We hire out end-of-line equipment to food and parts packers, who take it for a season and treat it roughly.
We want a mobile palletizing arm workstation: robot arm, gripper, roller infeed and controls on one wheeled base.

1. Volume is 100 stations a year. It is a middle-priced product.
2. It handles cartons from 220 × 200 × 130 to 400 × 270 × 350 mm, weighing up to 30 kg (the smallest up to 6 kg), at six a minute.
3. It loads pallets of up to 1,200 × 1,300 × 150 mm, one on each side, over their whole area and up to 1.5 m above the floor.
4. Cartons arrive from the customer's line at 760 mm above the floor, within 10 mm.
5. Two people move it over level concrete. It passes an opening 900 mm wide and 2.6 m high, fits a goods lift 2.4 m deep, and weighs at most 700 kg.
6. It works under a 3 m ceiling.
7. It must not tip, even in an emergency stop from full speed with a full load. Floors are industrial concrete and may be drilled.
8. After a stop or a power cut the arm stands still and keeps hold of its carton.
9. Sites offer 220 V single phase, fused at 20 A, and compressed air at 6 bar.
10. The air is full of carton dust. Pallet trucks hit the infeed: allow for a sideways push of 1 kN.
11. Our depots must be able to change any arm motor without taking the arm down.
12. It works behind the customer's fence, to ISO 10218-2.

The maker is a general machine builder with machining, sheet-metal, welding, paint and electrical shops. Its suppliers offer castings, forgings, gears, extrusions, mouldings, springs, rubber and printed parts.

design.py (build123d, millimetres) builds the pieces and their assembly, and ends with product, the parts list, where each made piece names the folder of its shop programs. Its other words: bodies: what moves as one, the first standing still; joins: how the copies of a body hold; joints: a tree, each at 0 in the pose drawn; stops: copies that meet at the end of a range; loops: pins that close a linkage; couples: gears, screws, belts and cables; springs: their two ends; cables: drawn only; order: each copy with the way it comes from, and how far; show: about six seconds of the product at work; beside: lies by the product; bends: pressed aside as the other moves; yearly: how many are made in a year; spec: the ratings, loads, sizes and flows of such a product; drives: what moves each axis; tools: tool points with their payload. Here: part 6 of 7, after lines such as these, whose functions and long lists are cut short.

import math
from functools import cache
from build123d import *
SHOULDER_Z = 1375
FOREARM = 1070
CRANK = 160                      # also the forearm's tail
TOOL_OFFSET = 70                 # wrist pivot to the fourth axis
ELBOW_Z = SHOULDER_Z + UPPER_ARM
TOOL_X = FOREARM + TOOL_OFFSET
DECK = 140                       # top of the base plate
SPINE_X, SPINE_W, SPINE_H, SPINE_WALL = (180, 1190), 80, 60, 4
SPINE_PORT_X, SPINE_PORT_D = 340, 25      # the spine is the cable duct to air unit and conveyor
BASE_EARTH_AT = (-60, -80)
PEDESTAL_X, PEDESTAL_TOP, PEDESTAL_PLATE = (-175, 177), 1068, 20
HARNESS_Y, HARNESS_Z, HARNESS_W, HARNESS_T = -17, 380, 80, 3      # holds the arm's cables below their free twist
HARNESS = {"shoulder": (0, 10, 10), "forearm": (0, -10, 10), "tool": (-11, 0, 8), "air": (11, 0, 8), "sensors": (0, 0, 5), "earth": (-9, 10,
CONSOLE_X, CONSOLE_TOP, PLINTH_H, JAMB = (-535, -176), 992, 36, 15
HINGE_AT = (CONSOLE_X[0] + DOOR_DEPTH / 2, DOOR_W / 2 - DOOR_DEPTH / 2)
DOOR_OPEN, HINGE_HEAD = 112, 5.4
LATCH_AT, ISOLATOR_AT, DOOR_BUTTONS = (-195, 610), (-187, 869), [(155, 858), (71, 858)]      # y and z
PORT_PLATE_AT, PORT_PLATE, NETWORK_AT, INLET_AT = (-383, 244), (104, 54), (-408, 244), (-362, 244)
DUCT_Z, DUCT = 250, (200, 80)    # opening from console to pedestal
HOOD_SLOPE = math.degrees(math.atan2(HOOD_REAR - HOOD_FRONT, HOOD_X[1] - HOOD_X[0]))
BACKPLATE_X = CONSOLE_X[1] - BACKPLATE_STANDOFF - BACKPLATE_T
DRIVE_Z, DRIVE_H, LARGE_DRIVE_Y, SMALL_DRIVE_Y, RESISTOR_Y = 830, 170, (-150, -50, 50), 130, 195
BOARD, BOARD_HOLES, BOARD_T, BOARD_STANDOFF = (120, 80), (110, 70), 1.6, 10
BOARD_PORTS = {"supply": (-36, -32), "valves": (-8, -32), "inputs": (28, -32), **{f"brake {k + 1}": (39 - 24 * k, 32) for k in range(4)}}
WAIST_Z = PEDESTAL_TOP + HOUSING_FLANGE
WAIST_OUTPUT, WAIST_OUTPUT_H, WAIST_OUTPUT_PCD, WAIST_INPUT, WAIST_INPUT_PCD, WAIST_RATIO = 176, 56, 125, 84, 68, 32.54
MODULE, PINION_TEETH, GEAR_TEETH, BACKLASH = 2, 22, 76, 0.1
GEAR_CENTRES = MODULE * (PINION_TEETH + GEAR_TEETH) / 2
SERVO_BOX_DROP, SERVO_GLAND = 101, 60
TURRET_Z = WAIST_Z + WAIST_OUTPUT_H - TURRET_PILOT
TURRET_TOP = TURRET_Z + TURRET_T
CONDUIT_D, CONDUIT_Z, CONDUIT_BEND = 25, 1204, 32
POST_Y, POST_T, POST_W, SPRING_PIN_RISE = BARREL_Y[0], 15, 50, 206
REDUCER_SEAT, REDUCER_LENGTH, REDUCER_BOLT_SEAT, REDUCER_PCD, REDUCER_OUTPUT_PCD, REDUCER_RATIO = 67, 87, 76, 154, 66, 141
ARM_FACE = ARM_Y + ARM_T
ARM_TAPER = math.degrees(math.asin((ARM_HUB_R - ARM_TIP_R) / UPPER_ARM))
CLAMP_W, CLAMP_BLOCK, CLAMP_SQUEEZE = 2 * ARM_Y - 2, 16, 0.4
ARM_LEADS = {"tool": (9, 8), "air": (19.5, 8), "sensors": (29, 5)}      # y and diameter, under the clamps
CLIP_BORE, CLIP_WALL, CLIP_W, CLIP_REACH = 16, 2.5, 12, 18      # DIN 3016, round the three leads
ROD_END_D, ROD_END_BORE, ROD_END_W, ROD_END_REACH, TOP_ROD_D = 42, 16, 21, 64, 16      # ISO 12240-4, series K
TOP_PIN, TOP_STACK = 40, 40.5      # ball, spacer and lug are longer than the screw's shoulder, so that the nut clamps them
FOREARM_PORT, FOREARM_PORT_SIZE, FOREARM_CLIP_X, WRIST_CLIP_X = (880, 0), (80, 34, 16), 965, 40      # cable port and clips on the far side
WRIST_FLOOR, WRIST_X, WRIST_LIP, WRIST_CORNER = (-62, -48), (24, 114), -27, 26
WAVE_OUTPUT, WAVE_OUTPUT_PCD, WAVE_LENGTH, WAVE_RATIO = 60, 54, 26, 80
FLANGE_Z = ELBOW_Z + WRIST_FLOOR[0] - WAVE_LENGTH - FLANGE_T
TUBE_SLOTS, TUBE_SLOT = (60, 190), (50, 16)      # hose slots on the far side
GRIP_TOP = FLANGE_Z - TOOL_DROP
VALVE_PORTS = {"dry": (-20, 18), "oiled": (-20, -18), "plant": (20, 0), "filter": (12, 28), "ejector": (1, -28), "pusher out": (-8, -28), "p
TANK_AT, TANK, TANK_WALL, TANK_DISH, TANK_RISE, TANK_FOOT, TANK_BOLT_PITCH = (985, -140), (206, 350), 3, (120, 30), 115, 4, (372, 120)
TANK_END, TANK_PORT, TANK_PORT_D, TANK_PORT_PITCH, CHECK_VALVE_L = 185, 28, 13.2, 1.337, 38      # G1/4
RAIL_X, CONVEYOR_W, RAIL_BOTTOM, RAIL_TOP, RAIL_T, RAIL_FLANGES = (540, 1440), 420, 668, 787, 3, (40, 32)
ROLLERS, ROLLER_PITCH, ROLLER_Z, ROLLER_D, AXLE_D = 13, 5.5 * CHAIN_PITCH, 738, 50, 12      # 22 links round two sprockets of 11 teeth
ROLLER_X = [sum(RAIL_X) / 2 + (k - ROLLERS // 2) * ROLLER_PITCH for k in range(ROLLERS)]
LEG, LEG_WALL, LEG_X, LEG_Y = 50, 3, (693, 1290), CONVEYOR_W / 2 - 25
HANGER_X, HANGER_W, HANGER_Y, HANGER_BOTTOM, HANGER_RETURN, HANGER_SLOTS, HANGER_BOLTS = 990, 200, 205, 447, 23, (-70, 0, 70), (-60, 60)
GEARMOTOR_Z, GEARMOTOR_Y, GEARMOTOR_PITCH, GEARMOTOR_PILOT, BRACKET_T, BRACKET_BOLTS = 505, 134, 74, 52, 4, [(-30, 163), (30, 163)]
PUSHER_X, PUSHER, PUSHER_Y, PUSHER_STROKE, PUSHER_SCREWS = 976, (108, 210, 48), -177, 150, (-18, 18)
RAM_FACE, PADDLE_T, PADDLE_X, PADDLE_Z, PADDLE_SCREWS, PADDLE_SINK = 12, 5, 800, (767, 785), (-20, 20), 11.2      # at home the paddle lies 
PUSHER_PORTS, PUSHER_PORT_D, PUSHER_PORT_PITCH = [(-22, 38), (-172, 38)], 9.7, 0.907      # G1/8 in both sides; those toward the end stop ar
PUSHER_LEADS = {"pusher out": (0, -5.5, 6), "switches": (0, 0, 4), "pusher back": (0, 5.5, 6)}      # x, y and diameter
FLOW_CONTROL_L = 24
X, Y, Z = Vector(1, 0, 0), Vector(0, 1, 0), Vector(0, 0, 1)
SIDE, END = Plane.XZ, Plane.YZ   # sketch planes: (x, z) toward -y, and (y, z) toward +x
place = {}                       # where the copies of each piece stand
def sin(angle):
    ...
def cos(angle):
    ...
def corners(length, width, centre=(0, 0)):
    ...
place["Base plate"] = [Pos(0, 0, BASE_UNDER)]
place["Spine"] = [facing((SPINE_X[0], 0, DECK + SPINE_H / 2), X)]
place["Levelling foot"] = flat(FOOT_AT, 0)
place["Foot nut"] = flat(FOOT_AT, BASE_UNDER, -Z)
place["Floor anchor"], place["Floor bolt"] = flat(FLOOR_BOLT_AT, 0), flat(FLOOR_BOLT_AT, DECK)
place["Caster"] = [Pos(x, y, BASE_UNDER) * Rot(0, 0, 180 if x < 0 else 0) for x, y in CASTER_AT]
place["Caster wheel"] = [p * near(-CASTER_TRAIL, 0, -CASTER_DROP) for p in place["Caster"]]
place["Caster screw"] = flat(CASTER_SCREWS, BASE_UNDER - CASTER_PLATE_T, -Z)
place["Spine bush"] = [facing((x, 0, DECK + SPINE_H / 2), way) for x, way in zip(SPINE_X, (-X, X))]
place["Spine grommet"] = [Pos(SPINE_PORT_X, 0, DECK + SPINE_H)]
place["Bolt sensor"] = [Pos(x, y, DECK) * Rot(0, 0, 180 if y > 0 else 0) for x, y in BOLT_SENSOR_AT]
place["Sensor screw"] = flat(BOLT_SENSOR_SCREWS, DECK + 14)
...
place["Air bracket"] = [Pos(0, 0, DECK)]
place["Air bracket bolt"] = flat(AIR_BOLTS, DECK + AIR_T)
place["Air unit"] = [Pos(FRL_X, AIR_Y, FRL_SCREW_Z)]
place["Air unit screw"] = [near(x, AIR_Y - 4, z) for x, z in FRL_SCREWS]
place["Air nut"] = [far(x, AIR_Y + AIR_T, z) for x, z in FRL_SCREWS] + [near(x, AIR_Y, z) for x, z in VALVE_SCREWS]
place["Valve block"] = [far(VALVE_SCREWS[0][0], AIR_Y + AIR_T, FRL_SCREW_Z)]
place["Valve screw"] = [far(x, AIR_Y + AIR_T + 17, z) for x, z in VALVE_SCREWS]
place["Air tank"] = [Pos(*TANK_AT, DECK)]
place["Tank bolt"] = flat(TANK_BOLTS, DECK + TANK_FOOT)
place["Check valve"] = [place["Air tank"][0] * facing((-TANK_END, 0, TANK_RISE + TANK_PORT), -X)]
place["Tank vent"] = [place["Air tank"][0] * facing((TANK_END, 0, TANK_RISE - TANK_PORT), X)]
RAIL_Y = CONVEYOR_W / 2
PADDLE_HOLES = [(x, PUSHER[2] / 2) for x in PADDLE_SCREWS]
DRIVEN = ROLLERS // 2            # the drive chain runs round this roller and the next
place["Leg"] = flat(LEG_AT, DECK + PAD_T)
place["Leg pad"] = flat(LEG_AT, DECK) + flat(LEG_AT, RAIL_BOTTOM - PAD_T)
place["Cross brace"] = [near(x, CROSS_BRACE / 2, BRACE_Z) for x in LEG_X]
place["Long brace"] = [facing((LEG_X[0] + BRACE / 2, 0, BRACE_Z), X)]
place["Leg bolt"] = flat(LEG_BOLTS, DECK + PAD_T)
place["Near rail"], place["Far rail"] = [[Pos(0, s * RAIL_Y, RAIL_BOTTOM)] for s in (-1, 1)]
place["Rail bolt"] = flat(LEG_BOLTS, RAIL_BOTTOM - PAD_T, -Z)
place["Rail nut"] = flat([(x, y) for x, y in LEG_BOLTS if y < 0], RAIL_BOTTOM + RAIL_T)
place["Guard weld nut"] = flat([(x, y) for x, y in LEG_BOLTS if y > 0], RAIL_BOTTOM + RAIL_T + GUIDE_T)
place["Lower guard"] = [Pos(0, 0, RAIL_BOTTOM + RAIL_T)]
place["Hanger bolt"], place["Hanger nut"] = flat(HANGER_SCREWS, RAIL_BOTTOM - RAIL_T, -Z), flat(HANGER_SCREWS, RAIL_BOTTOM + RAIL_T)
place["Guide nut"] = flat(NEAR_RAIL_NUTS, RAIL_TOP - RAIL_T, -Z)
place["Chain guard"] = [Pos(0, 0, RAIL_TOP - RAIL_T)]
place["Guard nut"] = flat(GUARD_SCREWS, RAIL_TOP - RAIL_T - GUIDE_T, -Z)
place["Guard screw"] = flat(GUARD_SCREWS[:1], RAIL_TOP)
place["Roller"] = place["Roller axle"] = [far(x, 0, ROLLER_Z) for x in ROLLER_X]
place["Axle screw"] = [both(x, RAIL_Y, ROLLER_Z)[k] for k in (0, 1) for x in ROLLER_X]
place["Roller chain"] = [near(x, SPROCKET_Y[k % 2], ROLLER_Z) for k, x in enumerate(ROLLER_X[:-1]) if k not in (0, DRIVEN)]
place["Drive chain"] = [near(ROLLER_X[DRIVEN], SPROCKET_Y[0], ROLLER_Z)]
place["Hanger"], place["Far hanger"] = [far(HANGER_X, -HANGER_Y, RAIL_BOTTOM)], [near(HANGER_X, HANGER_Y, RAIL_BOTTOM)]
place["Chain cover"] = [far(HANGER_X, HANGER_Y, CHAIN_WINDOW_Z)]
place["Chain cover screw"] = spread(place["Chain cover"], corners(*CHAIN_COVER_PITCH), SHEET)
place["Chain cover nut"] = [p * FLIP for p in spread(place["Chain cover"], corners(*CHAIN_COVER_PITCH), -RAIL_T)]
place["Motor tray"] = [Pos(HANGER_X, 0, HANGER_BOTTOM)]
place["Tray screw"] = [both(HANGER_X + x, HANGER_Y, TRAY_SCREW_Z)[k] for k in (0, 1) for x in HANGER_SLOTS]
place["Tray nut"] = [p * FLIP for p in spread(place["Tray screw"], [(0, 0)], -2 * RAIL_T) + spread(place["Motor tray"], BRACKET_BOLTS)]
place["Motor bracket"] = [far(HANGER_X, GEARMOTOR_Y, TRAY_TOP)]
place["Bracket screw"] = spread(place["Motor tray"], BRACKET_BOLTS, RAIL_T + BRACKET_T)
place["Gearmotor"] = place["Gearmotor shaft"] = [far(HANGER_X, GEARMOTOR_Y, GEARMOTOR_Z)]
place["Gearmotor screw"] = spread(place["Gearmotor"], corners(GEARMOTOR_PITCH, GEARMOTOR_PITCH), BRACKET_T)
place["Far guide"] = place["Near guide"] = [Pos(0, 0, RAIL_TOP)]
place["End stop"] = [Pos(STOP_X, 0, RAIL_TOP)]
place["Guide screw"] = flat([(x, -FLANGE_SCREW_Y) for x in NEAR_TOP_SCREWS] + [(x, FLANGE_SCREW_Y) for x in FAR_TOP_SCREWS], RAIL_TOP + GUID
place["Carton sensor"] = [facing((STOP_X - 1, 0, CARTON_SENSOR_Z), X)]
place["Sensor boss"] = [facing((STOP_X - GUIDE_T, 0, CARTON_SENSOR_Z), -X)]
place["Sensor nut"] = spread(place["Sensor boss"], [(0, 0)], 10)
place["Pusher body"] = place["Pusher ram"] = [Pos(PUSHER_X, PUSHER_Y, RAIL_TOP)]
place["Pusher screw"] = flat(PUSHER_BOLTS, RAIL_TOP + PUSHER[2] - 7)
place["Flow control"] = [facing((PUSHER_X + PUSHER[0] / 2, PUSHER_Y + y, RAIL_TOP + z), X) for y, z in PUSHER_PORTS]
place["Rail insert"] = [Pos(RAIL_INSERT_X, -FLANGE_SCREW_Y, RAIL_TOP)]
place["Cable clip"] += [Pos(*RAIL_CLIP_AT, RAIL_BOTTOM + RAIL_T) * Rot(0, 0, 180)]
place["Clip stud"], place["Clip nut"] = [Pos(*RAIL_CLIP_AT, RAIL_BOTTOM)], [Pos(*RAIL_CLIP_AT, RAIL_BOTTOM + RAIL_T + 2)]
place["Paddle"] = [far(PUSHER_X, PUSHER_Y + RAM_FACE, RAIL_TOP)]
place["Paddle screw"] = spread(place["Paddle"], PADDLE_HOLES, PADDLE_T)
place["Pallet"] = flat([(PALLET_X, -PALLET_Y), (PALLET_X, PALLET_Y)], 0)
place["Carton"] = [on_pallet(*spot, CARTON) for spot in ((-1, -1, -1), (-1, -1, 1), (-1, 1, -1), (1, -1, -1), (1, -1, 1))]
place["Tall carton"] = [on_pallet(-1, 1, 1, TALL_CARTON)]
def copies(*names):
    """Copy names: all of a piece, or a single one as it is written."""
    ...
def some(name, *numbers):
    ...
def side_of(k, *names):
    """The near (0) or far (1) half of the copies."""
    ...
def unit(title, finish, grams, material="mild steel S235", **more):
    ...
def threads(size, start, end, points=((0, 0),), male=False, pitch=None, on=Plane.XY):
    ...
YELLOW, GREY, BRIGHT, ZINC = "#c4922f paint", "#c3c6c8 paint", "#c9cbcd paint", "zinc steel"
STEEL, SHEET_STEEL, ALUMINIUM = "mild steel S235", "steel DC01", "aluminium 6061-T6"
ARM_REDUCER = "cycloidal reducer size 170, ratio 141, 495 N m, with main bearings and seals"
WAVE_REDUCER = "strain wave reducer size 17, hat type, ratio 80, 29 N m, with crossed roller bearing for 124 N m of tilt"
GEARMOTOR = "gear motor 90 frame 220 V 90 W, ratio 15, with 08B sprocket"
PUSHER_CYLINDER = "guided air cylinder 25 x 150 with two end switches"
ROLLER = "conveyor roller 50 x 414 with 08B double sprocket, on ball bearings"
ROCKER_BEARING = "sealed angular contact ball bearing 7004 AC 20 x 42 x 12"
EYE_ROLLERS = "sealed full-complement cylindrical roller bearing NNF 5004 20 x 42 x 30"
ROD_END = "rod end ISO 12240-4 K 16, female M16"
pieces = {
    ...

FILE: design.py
    "Reducer case": unit(ARM_REDUCER, "steel", 3800),
    "Reducer output": unit(ARM_REDUCER, "steel", 5600),
    "Reducer input": unit(ARM_REDUCER, "steel", 480),
    "Wave case": unit(WAVE_REDUCER, "aluminium", 380),
    "Wave output": unit(WAVE_REDUCER, "steel", 230, threads=threads(3, -WAVE_LENGTH, 8 - WAVE_LENGTH, WAVE_OUTPUT_BOLTS)),
    "Wave generator": unit(WAVE_REDUCER, "steel", 80),
    "Hub inner ring": unit("ball bearing 61818-2RS 90 x 115 x 13", "steel", 110), "Hub outer ring": unit("ball bearing 61818-2RS 90 x 115 x 13", "steel", 170),
    "Elbow inner ring": unit("tapered roller bearing 32007 35 x 62 x 18", "steel", 90), "Elbow outer ring": unit("tapered roller bearing 32007 35 x 62 x 18", "steel", 140),
    "Wrist inner ring": unit("tapered roller bearing 32005 25 x 47 x 15", "steel", 45), "Wrist outer ring": unit("tapered roller bearing 32005 25 x 47 x 15", "steel", 70),
    "Rocker inner ring": unit(ROCKER_BEARING, "steel", 25), "Rocker outer ring": unit(ROCKER_BEARING, "steel", 43),
    "Eye inner ring": unit(EYE_ROLLERS, "steel", 50), "Eye outer ring": unit(EYE_ROLLERS, "steel", 150),
    "Elbow shim": unit("pack of shim rings 54 x 62", "steel", 3), "Wrist shim": unit("pack of shim rings DIN 988 25 x 35", "steel", 2), "Tail shim": unit("pack of shim rings DIN 988 25 x 35", "steel", 2),
    "Grease nipple": unit("grease nipple DIN 71412 A M8", ZINC, 5, threads=threads(8, 0, -8, male=True)),
    "Output dowel": unit("hardened diamond locating pin 8 x 24, press-fit shank", "steel", 7.8, "bearing steel 100Cr6"),
    "Wave cap": unit("end cap seal 16 x 4 NBR", "black rubber", 2, "rubber NBR"),
    "Sleeve seal": unit("lip seal 45 x 60 x 8 NBR", "black rubber", 14, "rubber NBR"),
    "Elbow seal": unit("lip seal 45 x 62 x 5 NBR", "black rubber", 10, "rubber NBR"),
    "Wrist seal": unit("lip seal 32 x 47 x 5 NBR", "black rubber", 7, "rubber NBR"),
    "Circlip": unit("circlip DIN 472 42 x 1.75", "blackened steel", 5, "spring steel", flexible=True),
    "Buffer": unit("polyurethane buffer 25 x 40, M8 stud", "#3c3e40 plastic", 35, "TPU", threads=threads(8, 0, -12, male=True)),
    "Front buffer": unit("polyurethane buffer 25 x 15, M8 stud", "#3c3e40 plastic", 20, "TPU", threads=threads(8, 0, -12, male=True)),
    "Peg sleeve": unit("polyurethane sleeve 31 x 42 x 35", "#232426 plastic", 24, "TPU"),
    "Hook bush": unit("flanged sintered bronze bush ISO 2795 14 x 20 x 10, oiled", "bronze", 15, "sintered bronze"),
    # From 95 N upright to 560 N at 95 degrees: 540 MPa in the coils and 430 in the hooks. The pair takes 215 of the shoulder's 580 N m
    "Balancing spring": unit("extension spring 4.5 x 32 x 657, 1.9 N/mm, 80 N initial tension, with long swivel hooks of 6", "#8b8d90 paint", 1100, "spring steel"),
    "Rod end": unit(ROD_END, ZINC, 170, threads=threads(16, ROD_END_REACH, ROD_END_REACH - 28, on=END)),
    "Rod end ball": unit(ROD_END, "steel", 50),
    **{name: unit("shoulder screw ISO 7379 16 x 40 M12", ZINC, 110, threads=threads(12, -TOP_PIN, -TOP_PIN - 18, male=True)) for name in ("Rocker screw", "Lug screw")},
    "Conduit": unit("cable conduit NW 20 with elbow fitting", "#26272a plastic", 70, "PA6"),
    "Junction box": unit("sensor junction box 24 V, 4 ports", GREY, 90, "PBT-GF30"),
    "Ejector": unit("multi-stage vacuum ejector 340 l/min with silencer", "#8f9295 paint", 180, ALUMINIUM),      # compressed air drives it: it runs cold
    "Vacuum switch": unit("digital vacuum switch 24 V on an elbow", "#3c3f41 plastic", 60, "PBT-GF30", threads=threads(8, 0, -9, male=True)),
    "Air unit": unit("filter, regulator and lubricator G3/8, 10 bar, with a G1/8 branch before the lubricator", "#bcbdbb paint", 1100, ALUMINIUM),
    "Air tank": unit("aluminium air reservoir 10 l, 206 x 350, 10 bar, on two feet, with two G1/4 ports and a push-in outlet for 8 hose", "aluminium", 2450, "aluminium 5052-H32",
                     threads=threads(TANK_PORT_D, -TANK_END, 12 - TANK_END, [(0, TANK_RISE + TANK_PORT)], pitch=TANK_PORT_PITCH, on=END)
                     + threads(TANK_PORT_D, TANK_END, TANK_END - 12, [(0, TANK_RISE - TANK_PORT)], pitch=TANK_PORT_PITCH, on=END)),
    "Check valve": unit("check valve G1/4 for 8 hose", "#9a9da0 plastic", 60, "brass C260", threads=threads(TANK_PORT_D, 0, -10, male=True, pitch=TANK_PORT_PITCH)),
    "Tank vent": unit("hand ball valve G1/4 with silencer", "#9a9da0 plastic", 120, "brass C260", threads=threads(TANK_PORT_D, 0, -10, male=True, pitch=TANK_PORT_PITCH)),
    "Valve block": unit("valve manifold 24 V 3 x 2.5 W with three separate galleries: a lockable shut-off and dump valve, a 3/2 solenoid valve, normally open, a 5/3 solenoid valve, centre exhausted, and a pressure switch",
                        "#a9aaa4 paint", 350, ALUMINIUM),
    "Roller": unit(ROLLER, ZINC, 850),
    "Roller axle": unit(ROLLER, ZINC, 370, threads=[t for s in (-1, 1) for t in threads(6, s * (RAIL_Y - RAIL_T), s * (RAIL_Y - RAIL_T - 14))]),
    "Roller chain": unit("roller chain 08B-1, loop of 22 links", "blackened steel", 190),
    "Drive chain": unit("roller chain 08B-1, loop of 54 links", "blackened steel", 470),
    "Gearmotor": unit(GEARMOTOR, "#a4a6a8 paint", 4300, ALUMINIUM, threads=threads(6, 0, -14, corners(GEARMOTOR_PITCH, GEARMOTOR_PITCH))),
    "Gearmotor shaft": unit(GEARMOTOR, "steel", 280),
    "Pusher body": unit(PUSHER_CYLINDER, "#3f4144 paint", 2100, ALUMINIUM, threads=threads(PUSHER_PORT_D, PUSHER[0] / 2, PUSHER[0] / 2 - 8, PUSHER_PORTS, pitch=PUSHER_PORT_PITCH, on=END)),
    "Flow control": unit("one-way flow control G1/8 for 6 hose, meter-out", "#9a9da0 plastic", 20, "brass C260", threads=threads(PUSHER_PORT_D, 0, -6, male=True, pitch=PUSHER_PORT_PITCH)),
    "Pusher ram": unit(PUSHER_CYLINDER, "#2e3032 paint", 1100, threads=threads(5, -RAM_FACE, -2, PADDLE_HOLES, on=SIDE)),
    "Pallet": unit("plastic pallet 1200 x 1300", "#55585b plastic", 20000, "HDPE", prop=True),
    "Carton": unit("carton 200 x 220 x 130", "#d2b058 paint", 2000, "card", prop=True),
    "Tall carton": unit("carton 200 x 330 x 420", "#d2b058 paint", 8000, "card", prop=True),
}

bodies = {
    "frame": copies("Base plate"),
    "door": copies("Door", "Power lamp", "Key switch", "Isolator", "Latch body", "Door nut", "Earth stud-1", "Earth lug-2", "Earth nut-1"),
    "latch": copies("Latch handle", "Latch cam", "Cam screw"),
    "waist rotor": copies("Servo rotor-1", "Pinion", "Pinion washer", "Pinion screw"),
    "waist input": copies("Waist reducer input", "Centre gear", "Gear screw"),
    "turret": copies("Waist reducer output", "Cable sleeve", "Sleeve O ring", "Sleeve screw", "Turret plate", "Turret cheek", "Far cheek", "Rear wall", "Front wall", "Barrel", "Spring post", "Post screw", "Level lug",
                     "Turret bolt", "Buffer", "Front buffer", *[c for name in ("Stop peg", "Peg screw", "Peg sleeve") for c in some(name, 2, 3)], "Harness insert-2", "Earth lug-5", "Earth screw-2",
                     "Hatch", "Hatch screw", "Junction box", "Junction screw", "Conduit", "Reducer case", "Adapter O ring", "Motor adapter", "Adapter plug", "Reducer bolt", *some("Motor O ring", 2, 3),
                     *some("Servo stator", 2, 3), *some("Servo cover", 2, 3), *copies("Servo bolt")[4:], *side_of(0, "Spring bush", "Hook bush", "Spring washer", "Spring screw"),
                     "Level pin-1", "Rod inner ring-1", "Pin spacer-2", "Pin washer-2", "Pin screw-2"),
    "crank rotor": ["Servo rotor-2", "Reducer input-1"],
    "shoulder rotor": ["Servo rotor-3", "Reducer input-2"],
    "upper arm": copies("Arm near plate", "Arm far plate", "Rear web", "Front web", "Clamp bar", "Cable clamp", "Clamp screw", "Hub outer ring", "Elbow seal", "Elbow outer ring", "Elbow shim", "Elbow cap", "Cap screw",
                        *side_of(1, "Reducer output", "Bolt seal", "Output bolt", "Output dowel", "Spring bush", "Hook bush", "Spring washer", "Spring screw"), "Balancing spring", "Rocker inner ring", "Pin spacer-4"),
    "crank": copies("Crank", "Hub inner ring", *side_of(0, "Reducer output", "Bolt seal", "Output bolt", "Output dowel"), "Crank pin", "Eye inner ring-1", "Pin spacer-1", "Pin washer-1", "Pin screw-1"),
    "drive rod": copies("Drive rod", "Rod eye", "Rod nut", "Rod stud", "Eye outer ring", *some("Circlip", 1, 2)),
    "level rod": copies("Level rod", "Rod outer ring", *some("Circlip", 3, 4)),
    "rocker": copies("Rocker", "Rocker outer ring", "Circlip-5", "Level pin-2", "Rod inner ring-2", "Pin spacer-3", "Pin washer-3", "Pin screw-3", "Rocker screw", "Rocker spacer", "Rod end ball-1",
                     "Lug washer-1", "Lug nut-1"),
    "forearm": copies("Forearm near side", "Forearm far side", "Forearm top", "Forearm bottom", "Elbow boss", "Nose boss", "Elbow shaft", "Elbow spacer", "Elbow inner ring", "Wrist outer ring", "Wrist seal",
                      "Port trim", "Tail pin", "Tail shim", "Tail sleeve", "Pin screw-4", "Eye inner ring-2", "Elbow screw", "Cable clip-1", "Clip screw-1"),
    "top rod": copies("Top rod", "Rod end", "Top rod nut"),
    "wrist": copies("Wrist housing", "Wrist shaft", "Wrist shim", "Wrist sleeve", "Pin screw-5", "Wrist inner ring", "Wrist stator", "Wrist motor screw", "Wave case", "Wave screw",
                    "Wrist spacer", "Shaft screw", "Lug screw", "Lug spacer", "Lug washer-2", "Lug nut-2", "Rod end ball-2", "Cable clip-2", "Clip screw-2"),
    "wrist rotor": copies("Wrist rotor", "Wave generator", "Generator screw"),
    "tool": copies("Wave output", "Wave cap", "Tool flange", "Flange screw", "Flange dowel", "Tube head", "Tool tube", "Slot trim", "Tube foot", "Tube screw", "Gripper plate", "Gripper screw", "Port O ring",
                   "Gripper near body", "Gripper far body", "Gripper gasket", "Gripper cap", "Gripper cap screw", "Suction filter", "Foam", "Ejector", "Ejector screw", "Vacuum switch"),
    "pusher": copies("Pusher ram", "Paddle", "Paddle screw"),
    "conveyor shaft": copies("Gearmotor shaft"),
    **{f"roller {k + 1}": [name] for k, name in enumerate(copies("Roller"))},
}


def join(how, first, *others):
    return [[a, b, how] for a in copies(first) for b in copies(*others)]


def pairs(how, first, second):
    return [[a, b, how] for a, b in zip(first, second)]


joins = [
    # MIG welds on the steel frames, TIG on sheet and aluminium
    *join("weld", "Base plate", "Spine"),
    *join("weld", "Pedestal foot", "Pedestal post", "Skin strip"), *join("weld", "Pedestal head", "Pedestal post", "Skin strip"),
    *join("weld", "Console shell", "Plinth", "Sill", "Lintel", "Door frame", "Door strike", "Console roof"), *join("weld", "Door frame", "Sill", "Lintel"), *join("weld", "Hood", "Hood strip"),
    *pairs("weld", copies("Earth stud"), copies("Door", "Sill")), *join("weld", "End stop", "Sensor boss"), *join("weld", "Lower guard", "Guard weld nut"),
    *join("weld", "Turret plate", "Turret cheek", "Far cheek", "Rear wall", "Front wall"), *[j for name in ("Turret cheek", "Far cheek") for j in join("weld", name, "Rear wall", "Front wall")],
    *pairs("weld", copies("Turret cheek", "Far cheek"), copies("Barrel")), *join("weld", "Barrel-2", "Level lug"),
    *join("weld", "Arm near plate", "Rear web", "Front web"), *join("weld", "Arm far plate", "Rear web", "Front web"),
    *[j for side in ("Forearm near side", "Forearm far side") for j in join("weld", side, "Forearm top", "Forearm bottom", "Elbow boss", "Nose boss")],
    *join("weld", "Tool tube", "Tube head", "Tube foot"),
    *pairs("weld", copies("Leg") * 2, copies("Leg pad")), *pairs("weld", copies("Leg"), some("Cross brace", 1, 1, 2, 2)), *join("weld", "Long brace", "Cross brace"),
    # pressed seats
    *pairs("press", copies("Hinge nut"), copies("Sill", "Lintel")), *join("press", "Console shell", "Backplate standoff"), *join("press", "Backplate", "Board standoff", "Backplate nut"),
    *join("press", "Harness bracket", "Harness nut"), *join("press", "Pedestal skin", "Cover nut"), *join("press", "Air bracket", "Air nut"), *join("press", "Near rail", "Guide nut", "Clip stud", "Rail insert"),
    *join("press", "Chain guard", "Guard nut"), *join("press", "Motor tray", "Tray nut"), *join("press", "Far hanger", "Chain cover nut"),
    *join("press", "Near rail", *side_of(0, "Hanger nut")), *join("press", "Far rail", *side_of(1, "Hanger nut")), *join("press", "Base plate", "Deck insert"),
    *join("press", "Crank", *side_of(0, "Output dowel")), *join("press", "Arm far plate", *side_of(1, "Output dowel")), *join("press", "Wave output", "Wave cap"),
    *join("press", "Spine", "Spine bush"), *pairs("press", copies("Peg sleeve"), copies("Stop peg")), *pairs("press", copies("Harness insert"), copies("Harness clamp", "Turret plate")),
    *join("press", "Pedestal head", "Housing dowel"), *join("press", "Tool flange", "Flange dowel"), *join("press", "Waist housing", "Sleeve seal"),
    *pairs("press", copies("Elbow seal"), copies("Arm near plate", "Arm far plate")),
    *join("press", "Hub outer ring", "Arm near plate"), *join("press", "Nose boss", "Wrist outer ring", "Wrist seal"),
    # clips, loads and glue
    *pairs("snap", copies("Circlip"), copies("Rod eye", "Level rod", "Level rod", "Rocker")), *join("snap", "Console shell", "Filter fan", "Outlet filter"),
    *join("rests", "Pallet-1", *some("Carton", 1, 2, 3), "Tall carton"), *join("rests", "Pallet-2", *some("Carton", 4, 5)),
    *join("clamp", "DIN rail", *MODULES),      # each snaps on from the front, by its own spring clip
    *pairs("glue", copies("Suction filter") * 2, copies("Gripper near body", "Gripper far body", "Foam")), *join("glue", "Drive rod", "Rod stud"),
    *join("glue", "Rear web", "Clamp bar"), *join("glue", "Door frame", "Door seal"),
]


def hinge(name, on, moves, at, axis=Y, **more):
    return {"name": name, "type": "hinge", "on": on, "moves": moves, "at": list(at), "axis": list(axis), **more}


SHOULDER, ELBOW = (0, 0, SHOULDER_Z), (0, 0, ELBOW_Z)
joints = [
    hinge("waist", "frame", "turret", (0, 0, WAIST_Z), Z, range=[-160, 160]),
    # The controller keeps 36 to 150 degrees between the arms, so each reaches its ends with the other part-way; the rubber bars stop them at 31 and 152.
    hinge("shoulder", "turret", "upper arm", SHOULDER, range=[-40, 95], after={"waist": 90, "forearm": 35}),
    hinge("forearm", "turret", "crank", SHOULDER, range=[-20, 96], after={"waist": 90, "shoulder": 41}),
    hinge("tool", "wrist", "tool", (TOOL_X, 0, FLANGE_Z), Z, range=[-180, 180]),
    hinge("elbow", "upper arm", "forearm", ELBOW),
    hinge("crank pin", "crank", "drive rod", (-CRANK, 0, SHOULDER_Z)),
    hinge("level pin", "turret", "level rod", (LEVEL_PINS[0][0], LEVEL_RING + 6, LEVEL_PINS[0][1])),
    hinge("rocker", "upper arm", "rocker", (0, POST_Y, ELBOW_Z)),
    hinge("top pin", "rocker", "top rod", TOP_PINS[0]),      # the rod ends are spherical, and only turn in the arm's plane
    hinge("wrist pivot", "forearm", "wrist", (FOREARM, 0, ELBOW_Z)),
    hinge("waist input", "frame", "waist input", (0, 0, WAIST_Z), Z),
    hinge("waist rotor", "frame", "waist rotor", (0, GEAR_CENTRES, WAIST_MOTOR_Z), Z),
    hinge("shoulder rotor", "turret", "shoulder rotor", (0, ARM_FACE + MOTOR_FACE, SHOULDER_Z)),
    hinge("crank rotor", "turret", "crank rotor", (0, -ARM_FACE - MOTOR_FACE, SHOULDER_Z)),
    hinge("wrist rotor", "wrist", "wrist rotor", (TOOL_X, 0, ELBOW_Z + WRIST_FLOOR[1]), Z),
    hinge("conveyor", "frame", "conveyor shaft", (HANGER_X, GEARMOTOR_Y, GEARMOTOR_Z), -Y),
    *[hinge(f"roller {k + 1}", "frame", f"roller {k + 1}", (x, 0, ROLLER_Z), -Y) for k, x in enumerate(ROLLER_X)],
    {"name": "pusher", "type": "slide", "on": "frame", "moves": "pusher", "at": [PUSHER_X, PUSHER_Y, RAIL_TOP + PUSHER[2] / 2], "axis": list(Y), "range": [0, PUSHER_STROKE]},
    hinge("door", "frame", "door", (*HINGE_AT, DOOR_MID), -Z, range=[0, DOOR_OPEN], after={"latch": 90}, holds_by="hand"),
    hinge("latch", "door", "latch", (CONSOLE_X[0], *LATCH_AT), X, range=[0, 90], holds_by=["Latch body-1", "Latch handle-1"]),
]


def chained(k):
    """Each roller is turned by its neighbour on the motor's side."""
    if k in (DRIVEN, DRIVEN + 1):
        return {"follows": f"roller {k + 1}", "drive": "conveyor", "between": [f"Roller-{k + 1}", "Gearmotor shaft-1"], "belt": "Drive chain-1"}
    other, loop = (k + 2, k) if k < DRIVEN else (k, k - 2)
    return {"follows": f"roller {k + 1}", "drive": f"roller {other}", "between": [f"Roller-{k + 1}", f"Roller-{other}"], "belt": f"Roller chain-{loop}"}


couples = [
    {"follows": "waist input", "drive": "waist", "ratio": -WAIST_RATIO, "between": ["Waist reducer input-1", "Waist reducer output-1"], "unit": True},
    {"follows": "waist rotor", "drive": "waist input", "ratio": -GEAR_TEETH / PINION_TEETH, "between": ["Pinion-1", "Centre gear-1"]},
    {"follows": "crank rotor", "drive": "forearm", "ratio": REDUCER_RATIO, "between": ["Reducer input-1", "Reducer output-1"], "unit": True},
    {"follows": "shoulder rotor", "drive": "shoulder", "ratio": REDUCER_RATIO, "between": ["Reducer input-2", "Reducer output-2"], "unit": True},
    {"follows": "wrist rotor", "drive": "tool", "ratio": -WAVE_RATIO, "between": ["Wave generator-1", "Wave output-1"], "unit": True},
    *[chained(k) for k in [*range(DRIVEN, 0, -1), *range(DRIVEN + 1, ROLLERS)]],
]


# ---------------------------------------------------------------- order of assembly
def put(way, travel, *names):
    return {"put": copies(*names), "from": list(way), "travel": travel}


def steer(path, *names):
    return {"put": copies(*names), "path": [list(move) for move in path]}


def group(name, first, *steps):
    """Built aside, beginning with the first piece or unit."""
    return {"group": name, "steps": [{"put": copies(*first)}, *steps]}


def sides(travel, *names):
    """The near copies from the near side, then the far ones from the far side."""
    return [put(way, travel, *side_of(k, *names)) for k, way in enumerate((-Y, Y))]


def bearing(k, of="Rod"):
    return f"{of} inner ring-{k}", f"{of} outer ring-{k}"


def peg(k, way):
    return put(way, 20, f"Stop peg-{k}"), put(way, 45, f"Peg sleeve-{k}"), put(way, 70, f"Peg screw-{k}")


def servo(k):
    return f"Servo stator-{k}", f"Servo cover-{k}", f"Servo rotor-{k}"


HOOD_UP = Vector(-sin(HOOD_SLOPE), 0, cos(HOOD_SLOPE))
WEB_UP, WEB_OUT = Vector(sin(ARM_TAPER), 0, cos(ARM_TAPER)), Vector(-cos(ARM_TAPER), 0, sin(ARM_TAPER))
LEG_SIDES = (-Y, (1, 2, 5, 6)), (Y, (3, 4, 7, 8))
order = [
    {"put": copies("Base plate")}, put(Z, 80, "Spine"), put(-X, 30, "Spine bush-1"), put(X, 30, "Spine bush-2"), put(Z, 20, "Spine grommet"),
    put(-Z, 30, "Foot nut"), put(-Z, 120, "Levelling foot"), put(-Z, 30, "Caster", "Caster wheel"), put(-Z, 25, "Caster screw"), put(Z, 20, "Earth lug-4"), put(Z, 20, "Earth screw-1"),
    put(Z, 30, "Deck insert"), put(-Z, 20, "Sensor bracket"), put(-Z, 20, "Sensor bracket screw"), put(Z, 20, "Bolt sensor"), put(Z, 30, "Sensor screw"),
    *[step for k, way in ((1, -Y), (2, Y)) for step in (group(f"pallet sensor {k}", [f"Pallet sensor-{k}"], put(way, 30, f"Pallet sensor nut-{2 * k - 1}")),
                                                         put(way, 70, f"@pallet sensor {k}"), put(-way, 35, f"Pallet sensor nut-{2 * k}"))],
    group("harness bracket", ["Harness bracket"], put(-Y, 10, "Harness nut")), put(Z, 80, "@harness bracket"), put(Z, 300, "Harness bolt"),
    put(Y, 20, "Harness clamp"), put(Z, 30, "Harness insert-1"), put(Y, 20, "Harness screw"),
    group("pedestal frame", ["Pedestal foot"], put(Z, 30, "Pedestal post"), put(Z, 30, "Skin strip"), put(Z, 30, "Pedestal head"), put(Z, 30, "Housing dowel")),
    put(Z, 300, "@pedestal frame"), steer([Z * 90, X * 400], *some("Pedestal bolt", 1, 2, 3, 4)), steer([Z * 90, -Y * 300], *some("Pedestal bolt", 5, 6)),
    steer([Z * 90, Y * 300], *some("Pedestal bolt", 7, 8)),

    # waist
    group("waist housing", ["Waist housing"], put(Z, 80, "Sleeve seal"), put(Y, 20, "Tub plug-1"), put(-Z, 20, "Tub plug-2"), *peg(1, Z)),
    put(Z, 90, "@waist housing"), put(Z, 50, "Housing bolt"),
    group("waist motor", servo(1), put(Z, 70, "Motor O ring-1"), put(Z, 60, "Pinion"), put(Z, 10, "Pinion washer"), put(Z, 25, "Pinion screw")),
    steer([-Z * 120, Y * 300], "@waist motor"), steer([-Z * 200, Y * 300], *some("Servo bolt", 1, 2, 3, 4)), put(Z, 10, "Waist O ring"),
    group("waist reducer", ["Waist reducer case", "Waist reducer output", "Waist reducer input"], put(-Z, 20, "Centre gear"), put(-Z, 35, "Gear screw")),
    put(Z, 80, "@waist reducer"), put(Z, 80, "Waist case bolt"), put(Z, 20, "Sleeve O ring"), put(Z, 160, "Cable sleeve"), put(Z, 30, "Sleeve screw"),
    group("skin", ["Pedestal skin"], put(-Y, 10, "Cover nut"), *sides(20, "Skin grommet"), put(-Y, 20, "Service plate"), put(-Y, 40, "Status lamp", "Pendant socket"), steer([Y * 40, -X * 80], "Lamp nut", "Socket nut")),
    steer([X * 150, Z * 60, X * 260], "@skin"), *sides(20, "Skin screw"), put(-Y, 20, "Service screw"), put(Y, 20, "Motor cover"), put(Y, 20, "Cover screw"),
    put(Z, 180, "Pedestal lid"), put(Z, 20, "Lid screw"), put(X, 20, "Grease nipple"), put(Z, 40, "Pallet lamp"),

    # turret and shoulder
    group("turret", ["Turret plate"], put(Z, 30, "Turret cheek", "Far cheek"), put(-X, 40, "Rear wall"), put(X, 40, "Front wall"), *sides(30, "Barrel"), put(Z, 60, "Spring post", "Level lug"), put(-Y, 40, "Post screw"),
          *peg(2, -Z), *peg(3, -Y), put(Z, 60, "Buffer", "Front buffer"), put(Z, 30, "Harness insert-2"), put(Z, 20, "Earth lug-5"), put(Z, 20, "Earth screw-2"),
          *sides(30, "Hatch"), *sides(30, "Hatch screw"), put(-X, 30, "Junction box"), put(-X, 40, "Junction screw")),
    put(Z, 100, "@turret"), put(Z, 60, "Turret bolt"),
    group("upper arm", ["Arm far plate"], put(-Y, 20, "Rear web", "Front web"), put(-Y, 20, "Arm near plate"), put(WEB_OUT, 20, "Clamp bar"), put(-WEB_UP, 260, "Cable clamp-1"), put(WEB_UP, 260, "Cable clamp-2"),
          put(WEB_OUT, 40, "Clamp screw"), steer([Y * 35, -Z * 220], "Crank"), put(-Y, 30, "Hub inner ring", "Hub outer ring"), *sides(20, "Output dowel")),
    put(Z, 320, "@upper arm"),
    *[step for k, way in enumerate((-Y, Y)) for step in (group(f"reducer {k + 1}", side_of(k, "Reducer case", "Reducer output", "Reducer input"), put(-way, 15, *side_of(k, "Bolt seal"))),
                                                          put(way, 110, f"@reducer {k + 1}"))],
    *sides(140, "Output bolt"), *sides(30, "Adapter O ring"), *sides(30, "Motor adapter"),

    *sides(70, "Reducer bolt"), *[put(Plane(spot).z_dir, 20, name) for name, spot in zip(copies("Adapter plug"), place["Adapter plug"])],
    *[step for k, way in ((2, -Y), (3, Y)) for step in (group(f"motor {k}", servo(k), put(-Z, 20, f"Conduit-{k - 1}"), put(-way, 70, f"Motor O ring-{k}")),
                                                         put(way, 160, f"@motor {k}"), put(way, 30, *copies("Servo bolt")[4 * k - 4:4 * k]))],

    # forearm and wrist
    group("forearm", ["Forearm far side"], put(-Y, 20, "Forearm top", "Forearm bottom"), put(-Y, 20, "Forearm near side"), put(-Y, 90, "Elbow boss", "Nose boss"),
          put(Y, 30, *bearing(2, "Wrist")), put(-Y, 60, "Wrist spacer"), put(-Y, 30, "Wrist shim"), put(-Y, 30, *bearing(1, "Wrist")), *sides(20, "Wrist seal"), put(Y, 20, "Port trim")),
    put(Z, 110, "@forearm"), put(-Y, 160, "Elbow shaft"), put(-X, 230, "Elbow screw"), *sides(50, "Elbow spacer"), *sides(40, "Elbow seal"), *sides(30, "Elbow inner ring", "Elbow outer ring"),
    *sides(10, "Elbow shim"), *sides(20, "Elbow cap"), *sides(60, "Cap screw"),
    group("tool flange", ["Tool flange"], put(-Z, 20, "Flange dowel")),      # pressed on the bench, so that no force goes through the reducer's bearing
    group("wrist", ["Wrist housing"], put(-Z, 30, "Wave case", "Wave output", "Wave generator"), put(-Z, 40, "Wave screw"), put(Z, 160, "Wrist stator", "Wrist rotor"), put(Z, 120, "Wrist motor screw"),
          put(-Z, 30, "Generator screw"), put(-Z, 10, "Wave cap"), put(-Z, 20, "@tool flange"), put(-Z, 30, "Flange screw")),
    put(X, 100, "@wrist"), put(Y, 110, "Wrist shaft"), put(Y, 20, "Shaft screw"), put(-Y, 30, "Wrist sleeve"), put(-Y, 25, "Pin screw-5"), put(Y, 20, *some("Cable clip", 1, 2)), put(Y, 30, "Clip screw"),
    group("top rod", ["Top rod"], put(-TOP_WAY, 45, "Top rod nut-1"), put(TOP_WAY, 45, "Top rod nut-2"), put(-TOP_WAY, 35, "Rod end-1", "Rod end ball-1"), put(TOP_WAY, 35, "Rod end-2", "Rod end ball-2")),
    group("rocker", ["Rocker"], put(Y, 40, *bearing(1, "Rocker")), put(Y, 30, *bearing(2, "Rocker")), put(Y, 15, "Circlip-5"), put(-Y, 20, "Rocker spacer"), put(-Y, 30, "@top rod"), put(-Y, 70, "Rocker screw"),
          put(Y, 25, "Lug washer-1"), put(Y, 25, "Lug nut-1")),
    put(Y, 100, "@rocker"), put(Y, 20, "Pin spacer-4"), put(Z, 60, "Lug spacer"), put(Y, 70, "Lug screw"), put(-Y, 25, "Lug washer-2"), put(-Y, 25, "Lug nut-2"),

    # rods and springs
    group("drive rod", ["Drive rod"], *[step for k, way in ((1, -Z), (2, Z)) for step in (
        put(way, 35, f"Rod stud-{k}"), put(way, 50, f"Rod nut-{k}"), put(way, 40, f"Rod eye-{k}"), put(Y, 45, *bearing(k, "Eye")), put(Y, 15, f"Circlip-{k}"))],
          put(-Y, 15, "Pin spacer-1")),
    put(-X, 120, "@drive rod"), put(Y, 70, "Crank pin"), put(-Y, 15, "Pin washer-1"), put(Y, 80, "Tail pin"), put(-Y, 10, "Tail shim"), put(-Y, 30, "Tail sleeve"), put(-Y, 25, *some("Pin screw", 1, 4)),
    group("level rod", ["Level rod"], put(-Y, 30, *bearing(1), *bearing(2)), put(-Y, 15, *some("Circlip", 3, 4)), put(-Y, 45, "Level pin"), put(Y, 30, *some("Pin spacer", 2, 3))),
    steer([-Y * 22, -X * 200], "@level rod"), put(Y, 15, *some("Pin washer", 2, 3)), put(Y, 25, *some("Pin screw", 2, 3)),
    *[put(way, travel, *names) for k, way in ((1, -Y), (2, Y)) for travel, names in (
        (20, some("Spring bush", k, k + 2)), (20, some("Hook bush", k, k + 2)), (30, some("Balancing spring", k)), (15, some("Spring washer", k, k + 2)), (45, some("Spring screw", k, k + 2)))],

    # tool
    group("gripper", ["Gripper plate"], put(-Z, 10, *some("Port O ring", 1, 2, 3, 4)), put(-Z, 20, "Gripper near body", "Gripper far body"), put(Z, 35, "Gripper screw"),
          *[put(way, 30, *copies(name)[k::2]) for name in ("Gripper gasket", "Gripper cap") for k, way in enumerate((-X, X))],
          *[put(way, 30, *[c for j, c in enumerate(copies("Gripper cap screw")) if j // 4 % 2 == k]) for k, way in enumerate((-X, X))],
          put(-Z, 20, "Suction filter"), put(-Z, 20, "Foam"), put(Z, 10, *some("Port O ring", 5, 6)), put(Z, 20, "Ejector"), put(Z, 40, "Ejector screw"), put(Z, 40, "Vacuum switch")),
    group("tube", ["Tool tube"], put(Z, 20, "Tube head"), put(-Z, 20, "Tube foot"), put(Y, 20, "Slot trim")), put(-Z, 30, "@tube"), put(-Z, 30, *side_of(0, "Tube screw")),
    put(-Z, 60, "@gripper"), steer([Z * 70, X * 150], *some("Tube screw", 5, 8)), steer([Z * 70, -X * 150], *some("Tube screw", 6, 7)),

    # console
    group("backplate", ["Backplate"], put(X, 20, "Board standoff", "Backplate nut"), put(-X, 20, *UNITS, "DIN rail", "Earth lug-1"), put(-X, 20, "Output board"), put(-X, 20, "Unit screw", "Rail screw", "Board screw"),
          put(-Y, 440, *MODULES)),
    group("hood", ["Hood"], put(-Z, 20, "Hood strip"), put(HOOD_UP, 60, "Touch screen", "Reset button", "Start button", "Stop button"), steer([-HOOD_UP * 42, Y * 15, -Z * 150], "Screen nut"),
          put(-HOOD_UP, 150, "Hood nut"), put(-X, 40, "USB socket"), steer([X * 26, -Z * 60], "USB nut")),
    group("door", ["Door"], put(X, 30, "Earth stud-1"), put(X, 30, "Earth lug-2"), put(X, 30, "Earth nut-1"), put(-X, 70, "Power lamp", "Key switch", "Isolator", "Latch body", "Latch handle"), put(X, 70, "Door nut")),
    group("sill", ["Sill"], put(-Z, 40, "Hinge nut-1"), put(X, 40, "Earth stud-2"), put(X, 40, "Earth lug-3"), put(X, 40, "Earth nut-2")), group("lintel", ["Lintel"], put(Z, 30, "Hinge nut-2")),
    group("console", ["Plinth"], put(Z, 30, "Console shell"), put(Z, 850, "@sill"), put(Z, 850, "Door frame"), put(Z, 40, "@lintel"), steer([Y * 40, -X * 80], "Door strike"),
          put(Z, 30, "Console roof"), put(-X, 40, "Door seal"), put(X, 30, "Backplate standoff", "Duct trim"), put(Z, 60, "@hood"), steer([-Z * 60, -X * 220], "Hood screw"), put(-X, 400, "@backplate"), put(-X, 380, "Backplate screw"), put(-Y, 20, "Port plate"),
          put(-Y, 50, "Network socket", "Mains inlet"), steer([Y * 45, -X * 220], "Network nut", "Inlet nut"), put(Y, 40, "Fence socket"), steer([-Y * 45, -X * 220], "Fence nut")),
    steer([Z * 60, -X * 420], "@console"), steer([Z * 100, -X * 200], "Console bolt"), steer([Z * 10, -X * 50], "Hinge washer"), put(-X, 100, "@door"),
    steer([Z * 25, -Y * 20, X * 115, Z * 140, -Y * 600], "Hinge screw-1"), steer([-Z * 25, -Y * 20, X * 115, -Z * 95, Y * 120], "Hinge screw-2"),
    steer([X * 100, -Z * 238, -Y * 160], "Latch cam"), steer([X * 100, -Z * 238, -Y * 160], "Cam screw"),
    put(-Y, 70, "Filter fan"), put(Y, 30, "Outlet filter"),

    # air unit and conveyor
    group("air unit", ["Air bracket"], put(Y, 10, *some("Air nut", 1, 2)), put(-Y, 10, *some("Air nut", 3, 4)), put(-Y, 20, "Air unit"), put(-Y, 20, "Air unit screw"), put(Y, 20, "Valve block"), put(Y, 30, "Valve screw")),
    put(Z, 80, "@air unit"), put(Z, 25, "Air bracket bolt"),
    group("air tank", ["Air tank"], put(-X, 30, "Check valve"), put(X, 30, "Tank vent")), put(Z, 80, "@air tank"), put(Z, 25, "Tank bolt"),
    group("stand", ["Long brace"], put(Z, 50, "Cross brace"), put(-Y, 30, *some("Leg", 1, 3)), put(Y, 30, *some("Leg", 2, 4)), put(-Z, 20, *side_of(0, "Leg pad")), put(Z, 20, *side_of(1, "Leg pad"))),
    put(Z, 100, "@stand"), *[steer([Z * 70, way * 150], *some("Leg bolt", *ends)) for way, ends in LEG_SIDES],
    group("far hanger", ["Far hanger"], put(-Y, 10, "Chain cover nut")), group("guard", ["Chain guard"], put(-Z, 10, "Guard nut")), group("lower guard", ["Lower guard"], put(Z, 120, "Guard weld nut")),
    group("near rail", ["Near rail"], put(-Z, 10, "Guide nut"), put(Z, 10, *side_of(0, "Hanger nut")), put(-Z, 20, "Clip stud"), put(Z, 20, "Cable clip-3"), put(Z, 20, "Clip nut"), put(Z, 20, "Rail insert"),
          put(-Z, 20, "Hanger"), put(-Z, 20, *side_of(0, "Hanger bolt"))),
    group("far rail", ["Far rail"], put(Z, 10, *side_of(1, "Hanger nut")), put(-Y, 70, "@guard"), put(Z, 20, "Guard screw"), put(-Z, 20, "@far hanger"), put(-Z, 20, *side_of(1, "Hanger bolt"))),
    group("conveyor drive", ["Motor tray"], put(Y, 10, *some("Tray nut", 1, 2, 3)), put(-Y, 10, *some("Tray nut", 4, 5, 6)), put(-Z, 10, *some("Tray nut", 7, 8)),
          put(Z, 20, "Motor bracket"), put(Z, 20, "Bracket screw"), put(-Y, 40, "Gearmotor", "Gearmotor shaft"), put(Y, 25, "Gearmotor screw")),
    # The chains go on while the far side is open; the drive chain is tightened at the window, and its cover comes last.
    group("roller bed", ["@near rail"], put(Y, 50, "Roller", "Roller axle"), put(-Y, 20, *side_of(0, "Axle screw")), {"put": copies("Roller chain"), "in_place": "wound"}, put(-Z, 130, "@lower guard"),
          put(-Z, 230, "@conveyor drive"), put(-Y, 20, *side_of(0, "Tray screw")), {"put": copies("Drive chain"), "in_place": "wound"},
          put(Y, 80, "@far rail"), put(Y, 20, *side_of(1, "Axle screw", "Tray screw")), put(Y, 20, "Chain cover"), put(Y, 20, "Chain cover screw")),
    put(Z, 400, "@roller bed"), steer([Z * 10, Y * 70, -Z * 150, -Y * 200], "Rail nut"), *[steer([-Z * 40, way * 150], *some("Rail bolt", *ends)) for way, ends in LEG_SIDES],
    group("end stop", ["End stop"], put(-X, 20, "Sensor boss"), put(X, 50, "Carton sensor"), put(-X, 45, "Sensor nut")),
    put(Z, 20, "@end stop"), put(Z, 20, "Far guide", "Near guide", "Pusher body", "Pusher ram"), put(Z, 70, "Guide screw", "Pusher screw"), put(X, 20, "Flow control"), put(Y, 20, "Paddle"), put(Y, 20, "Paddle screw"),

    # at its place of work: the station is rolled over its anchors, levelled and bolted down
    put(X, 1050, "Floor anchor"), put(Z, 140, "Floor bolt"), put(Z, 200, "Pallet"), put(Z, 50, "Carton", "Tall carton"),
]


# ---------------------------------------------------------------- cables and hoses
def cable(diameter, finish, *way):
    """Runs through corners, each rounded to a little over three diameters; a name sets the body that carries what follows."""
    body, spots, through = "frame", [], []
    for item in way:
        if isinstance(item, str):
            body = item
        else:
            spots.append((body, Vector(item)))
    runs = [(b - a).normalized() for (_, a), (_, b) in zip(spots, spots[1:])]
    for (body, spot), before, after in zip(spots, runs[:1] + runs, runs + runs[-1:]):
        reach = 3.1 * diameter * math.tan(math.radians(before.get_angle(after)) / 2)
        ends = [(spot - before * reach, before), (spot + after * reach, after)] if reach > 0.5 else [(spot, after)]
        through += [[body, [round(v, 1) for v in point], [round(v, 3) for v in run]] for point, run in ends]
    return {"d": diameter, "finish": finish, "through": through}


def on(name, u, v, w, k=0):
    """A point of a copy, given in the piece's own coordinates."""
    return (place[name][k] * Pos(u, v, w)).position


def module_port(name, upper, across=0):
    _, _, height, depth = MODULES[name]
    return on(name, across, (22 + height / 2) / (2 if upper else -2), depth - 18)


def drive_port(k, plug):
    """Drives 0 to 3: waist, shoulder, forearm and tool."""
    u, v, w = {"motor": (-12, -70, 14), "brake": (-12, -48, 14), "mains in": (-12, -20, 14), "mains out": (-12, 10, 14), "DC in": (-12, 29, 14), "DC out": (-12, 40, 14), "chopper": (-12, 51, 14),
               "bus in": (11, 16, 10), "bus out": (11, 39, 10), "stop": (11, -57, 10)}[plug]
    return on("Large drive", u, v, 180 + w, k) if k < 3 else on("Small drive", u, v, 150 + w)


def controller_port(k):
    """Ports 0 to 11 lie along the lower edge, 12 to 23 along the upper."""
    return on("Controller", 77 - 14 * (k % 12), -50 if k < 12 else 50, 70)


def board_port(name):
    return on("Output board", *BOARD_PORTS[name], BOARD_T + 8)


def ahead(point, x):
    return Vector(x, point.Y, point.Z)


def link(diameter, finish, a, b):
    """From one terminal on the backplate out to the loom in front of the units, and back to another."""
    x = LOOM_X[1] if max(a.Z, b.Z) > DRIVE_Z - DRIVE_H else LOOM_X[0]
    return cable(diameter, finish, a, ahead(a, x), ahead(b, x), b)


def to_duct(port, y):
    """From a terminal down the loom to the duct's level."""
    x = LOOM_X[1] if port.Z > DRIVE_Z - DRIVE_H else LOOM_X[0]
    return [port, ahead(port, x), (x, y, DUCT_Z)]


def to_hood(port, name, depth):
    """From a terminal up through the roof to the back of a device in the hood."""
    return [port, ahead(port, LOOM_X[1]), (LOOM_X[1], on(name, 0, 0, 0).Y, 935), on(name, 0, 0, -depth - 35), on(name, 0, 0, -depth)]


def to_door(port, name, depth, step):
    """Up the hinge, where the cable twists as the door opens, and across the door's back."""
    back, x = on(name, 0, 0, -depth), CONSOLE_X[0] + 32
    return [port, ahead(port, LOOM_X[0]), (x, HINGE_AT[1] - 5 - step, 520 + step), (x, HINGE_AT[1] - 5 - step, 600), "door", (x - 12, HINGE_AT[1] - 15 - step, 760), (x - 12, HINGE_AT[1] - 15 - step, 810 - step),
            (back.X + 35, back.Y + 10, 790), ahead(back, back.X + 35), back]


def up_the_waist(lead):
    """Through both inserts; between them the lead is free to twist."""
    x, y, _ = HARNESS[lead]
    return [(x, y, HARNESS_Z + 20), "turret", (x, y, TURRET_Z)]

def to_shoulder_motor(k, side):
    y, gland = 10 * side, SHOULDER_Z - SERVO_BOX_DROP + 8
    return [*to_duct(drive_port(k, "motor"), y), (0, y, DUCT_Z), *up_the_waist("shoulder" if side > 0 else "forearm"), (0, y, CONDUIT_Z), (0, side * CONDUIT_Y, CONDUIT_Z), (0, side * CONDUIT_Y, gland)]


def in_clip(lead, k, x):
    """The lead's place in the bundle that the forearm's (0), the wrist's (1) or the rail's (2) clip holds, so far along it."""
    up, out = {"tool": (4, 0), "air": (-4, 0), "sensors": (0, 5.3), "pusher out": (4.6, -1), "pusher back": (-4.6, -1), "switches": (0, 2)}[lead]
    return on("Cable clip", -x, CLIP_REACH + up, CLIP_BORE / 2 + CLIP_WALL + 0.2 + out, k)


def along_the_arm(lead):
    """Through the shoulder's axis, under both clamps, in a slack bow behind the elbow boss, and out of the forearm's port to the two clips."""
    y, diameter = ARM_LEADS[lead]
    low, high = [on("Cable clamp", -y, 0, (diameter - CLAMP_SQUEEZE) / 2, k) for k in (0, 1)]
    port = in_clip(lead, 0, FOREARM_PORT[0] + 40 - FOREARM_CLIP_X)
    return [(0, y, SHOULDER_Z - 70), "upper arm", (0, y, SHOULDER_Z + 40), low - WEB_UP * 45, high + WEB_UP * 45, (-30, y - 14, ELBOW_Z - 70),
            "forearm", (-100, y - 14, ELBOW_Z), (-48, y - 14, ELBOW_Z + 48), (200, y - 14, ELBOW_Z + 30), port - Vector(80, 40, 0), port, in_clip(lead, 0, 20), in_clip(lead, 1, -90),
            "wrist", in_clip(lead, 1, -12)]


def down_the_tube(lead, x):
    """A loop that is long enough for half a turn of the tool each way, in at the tube's upper slot and out at the lower."""
    (upper, lower), corner = [GRIP_TOP + 3 + z for z in TUBE_SLOTS[::-1]], in_clip(lead, 1, TOOL_OFFSET + x - WRIST_CLIP_X)
    return [corner, (TOOL_X + x, corner.Y, FLANGE_Z + 20), (TOOL_X + x, 130, FLANGE_Z - 10), "tool", (TOOL_X + x, 130, upper), (TOOL_X + x, -7, upper), (TOOL_X + x, -7, lower)]


def valve_port(name, out=0):
    """A port of the manifold, or a point so far out in front of it."""
    x, y = VALVE_PORTS[name]
    return on("Valve block", x, y + math.copysign(out, y), 9) if abs(y) > abs(x) else on("Valve block", x + math.copysign(out, x), y, 9)


def from_valves(name, x, y):
    """From the manifold down into the spine, at x and y in its grommet."""
    below = valve_port(name, 45)
    return [valve_port(name), below, (SPINE_PORT_X + x, y, below.Z), (SPINE_PORT_X + x, y, SPINE_Z)]


def under_the_rollers(lead, y):
    """Up the leg, through the rail's clip, and up between two rollers through the rail's insert."""
    held, insert = in_clip(lead, 2, 0), on("Rail insert", *PUSHER_LEADS[lead][:2], 0)
    return [*up_the_leg(y), in_clip(lead, 2, 100) + Y * 45, in_clip(lead, 2, 40), held, (insert.X, insert.Y, held.Z), insert]


def to_flow_control(lead, k):
    """From the rail's insert to the cylinder's front (0) or rear (1) port."""
    mouth = on("Flow control", 0, 0, FLOW_CONTROL_L, k)
    return [on("Rail insert", *PUSHER_LEADS[lead][:2], mouth.Z - RAIL_TOP), mouth + X * 22, mouth]


def up_the_leg(y):
    """Out of the spine's end, and up behind a leg to the room under the rollers."""
    x = LEG_X[1] + 30
    return [(SPINE_X[1] + 40, y, SPINE_Z), (x, y - 140, SPINE_Z), (x, y - 140, RAIL_BOTTOM + 24)]


def into_spine(port, y):
    return [*to_duct(port, y + 45), (40, y + 45, DUCT_Z), (120, y, SPINE_Z)]


def to_pedestal(port, y, *way):
    """Behind the posts to a device in the pedestal's skin or lid; way begins near the device."""
    x = PEDESTAL_X[0] + 10
    return [*to_duct(port, y), (x, y, DUCT_Z), (x, way[0][1], DUCT_Z), *way]


MAINS, MOTOR, SIGNAL, EARTH, HOSE = "#232426 plastic", "#2b2b2d plastic", "#77797c plastic", "#8fae3a plastic", "#b9c0c6 plastic"
LOOM_X, SPINE_Z = (-345, -430), DECK + SPINE_H / 2
# Supply rails
#   220 V single phase, 16 A: mains inlet > terminal block > door isolator > breaker C20 > line filter; 3 x 2.5 mm2.
#   220 V switched, 15 A: line filter > contactor 25 A > the four drives in a chain, and the speed controller; 2.5 mm2.
#   DC link, 310 V: from drive to drive, 2.5 mm2; the forearm drive's chopper switches the braking resistor onto it.
#   24 V, 10 A: line filter > power supply > controller (1 A, and through it screen, lamps and sensors, 1.5 A), safety relay and contactor coil (0.4 A), fan (0.3 A), and through the relay's delayed contact the output board (3.3 A).
#   Earth: inlet > terminal block > lug on the backplate > studs on door and sill, and lugs on base plate and turret; each motor cable has an earth core.
#   Air, 6 bar: G1/4 inlet on the valve block > its shut-off, which dumps all that follows but the tank > filter > regulator; 8 mm hoses.
#   Dry air: branch before the lubricator > check valve > tank, with its hand vent > pressure switch, set at 5.5 bar, and the ejector's valve > ejector (8 mm hose), which draws through the suction filter.
#   Oiled air: lubricator > the pusher's valve > two 6 mm hoses > a flow control in each port of the pusher.
# Loads
#   Waist, shoulder and forearm servos: large drives 1 to 3 (8 A, 24 A peak), each by a 10 mm hybrid cable: 4 x 1.5 mm2, a brake pair and a shielded encoder pair.
#   Tool servo: small drive (1.6 A, 6 A peak), by an 8 mm hybrid cable along the arm.
#   Brakes (3 x 0.9 A, 0.3 A): channels 1 to 4 of the output board, each in series with its drive's brake relay, so that either closes it; four cores run to each drive, for relay and coil.
#   A clamp at 29 V lies across the coil itself, and the switches open when the board's supply goes: the current dies as fast whichever of the three breaks it.
#   Valves: channel 5 for the ejector, 6 and 7 for the pusher's two coils.
#   Encoders: each drive's own input, with a battery; the controller reads them over EtherCAT, from drive to drive.
#   Safety relay, two channels each: the stop button, the pendant's stop and enabling switch, the fence socket's gate switches and outer stop buttons, and the key switch,
#   which puts the enabling switch in the gate's place for teaching; also the braking resistor's cut-out. It tells the controller, has the drives stop, then takes their torque off,
#   drops the contactor and cuts the output board: the brakes close, the pusher vents and stands, and the ejector's valve stays open. The reset button restarts it.
#   Vacuum switches: by the turret's junction box to controller inputs. Carton sensor, pallet sensors, pressure switch, the pusher's end switches and the start button: controller inputs.
#   Bolt sensors: controller inputs; unless both see their floor bolts home, the controller refuses automatic running and keeps to 250 mm/s.
#   Lamps: controller outputs. Conveyor motor (0.9 A): speed controller, which a controller output starts, and stops when the carton sensor is covered. Fan: power supply.
cables = [
    # 220 V
    cable(8, MAINS, on("Mains inlet", 0, 0, -35), (INLET_AT[0], -150, INLET_AT[1]), (LOOM_X[0], -160, module_port("Terminal block", False).Z), module_port("Terminal block", False)),
    cable(9, MAINS, *to_door(module_port("Terminal block", True, 15), "Isolator", 60, 0)),
    link(6, MAINS, module_port("Terminal block", True, -5), module_port("Breaker", True)),
    link(6, MAINS, module_port("Breaker", False), on("Line filter", 0, -40, 57)),
    link(6, MAINS, on("Line filter", -10, 40, 57), module_port("Contactor", True)),
    link(6, MAINS, on("Line filter", 10, 40, 57), module_port("Power supply", False)),
    link(6, MAINS, module_port("Contactor", False, -12), module_port("Speed controller", False)),
    link(6, MAINS, module_port("Contactor", False, 12), drive_port(0, "mains in")),
    *[link(6, MAINS, drive_port(k, "mains out"), drive_port(k + 1, "mains in")) for k in range(3)],
    *[link(5, MAINS, drive_port(k, "DC out"), drive_port(k + 1, "DC in")) for k in range(3)],
    link(5, MAINS, drive_port(2, "chopper"), on("Brake resistor", 0, 74, 26)),
    cable(3, EARTH, module_port("Terminal block", False, 18), ahead(module_port("Terminal block", False, 18), BACKPLATE_X - 50), on("Earth lug", 0, -12, 50), on("Earth lug", 0, -12, 6)),
    cable(3, EARTH, on("Earth lug", 0, -12, 6), on("Earth lug", 0, -12, 30), (LOOM_X[0], -100, 330), (LOOM_X[1], 200, 400), (CONSOLE_X[0] + 28, HINGE_AT[1] - 5, 480), "door",
          (CONSOLE_X[0] + 24, HINGE_AT[1] - 8, 650), on("Earth lug", 0, -12, 25, 1), on("Earth lug", 0, -12, 6, 1)),
    *[cable(3, EARTH, on("Earth lug", 0, -12, 6), on("Earth lug", 0, -12, 30), *way, on("Earth lug", 0, -12, 30, k), on("Earth lug", 0, -12, 6, k)) for k, way in (
        (2, [(LOOM_X[0], -200, DUCT_Z)]), (3, [(BACKPLATE_X - 30, -80, DUCT_Z), (BASE_EARTH_AT[0], -80, DUCT_Z)]))],
    cable(3, EARTH, on("Earth lug", 0, -12, 6, 3), on("Earth lug", 0, -12, 60, 3), (BASE_EARTH_AT[0], 10, DUCT_Z - 20), (-9, 10, DUCT_Z + 40), *up_the_waist("earth"), (-9, 10, TURRET_TOP + 30),
          on("Earth lug", 0, -12, 30, 4), on("Earth lug", 0, -12, 6, 4)),
    # motors
    cable(10, MOTOR, *to_duct(drive_port(0, "motor"), 70), (0, 70, DUCT_Z), (0, 240, DUCT_Z), on("Servo cover", 0, GEAR_CENTRES - 240, SERVO_GLAND), on("Servo cover", 0, 8 - SERVO_BOX_DROP, SERVO_GLAND)),
    cable(10, MOTOR, *to_shoulder_motor(1, 1)),
    cable(10, MOTOR, *to_shoulder_motor(2, -1)),
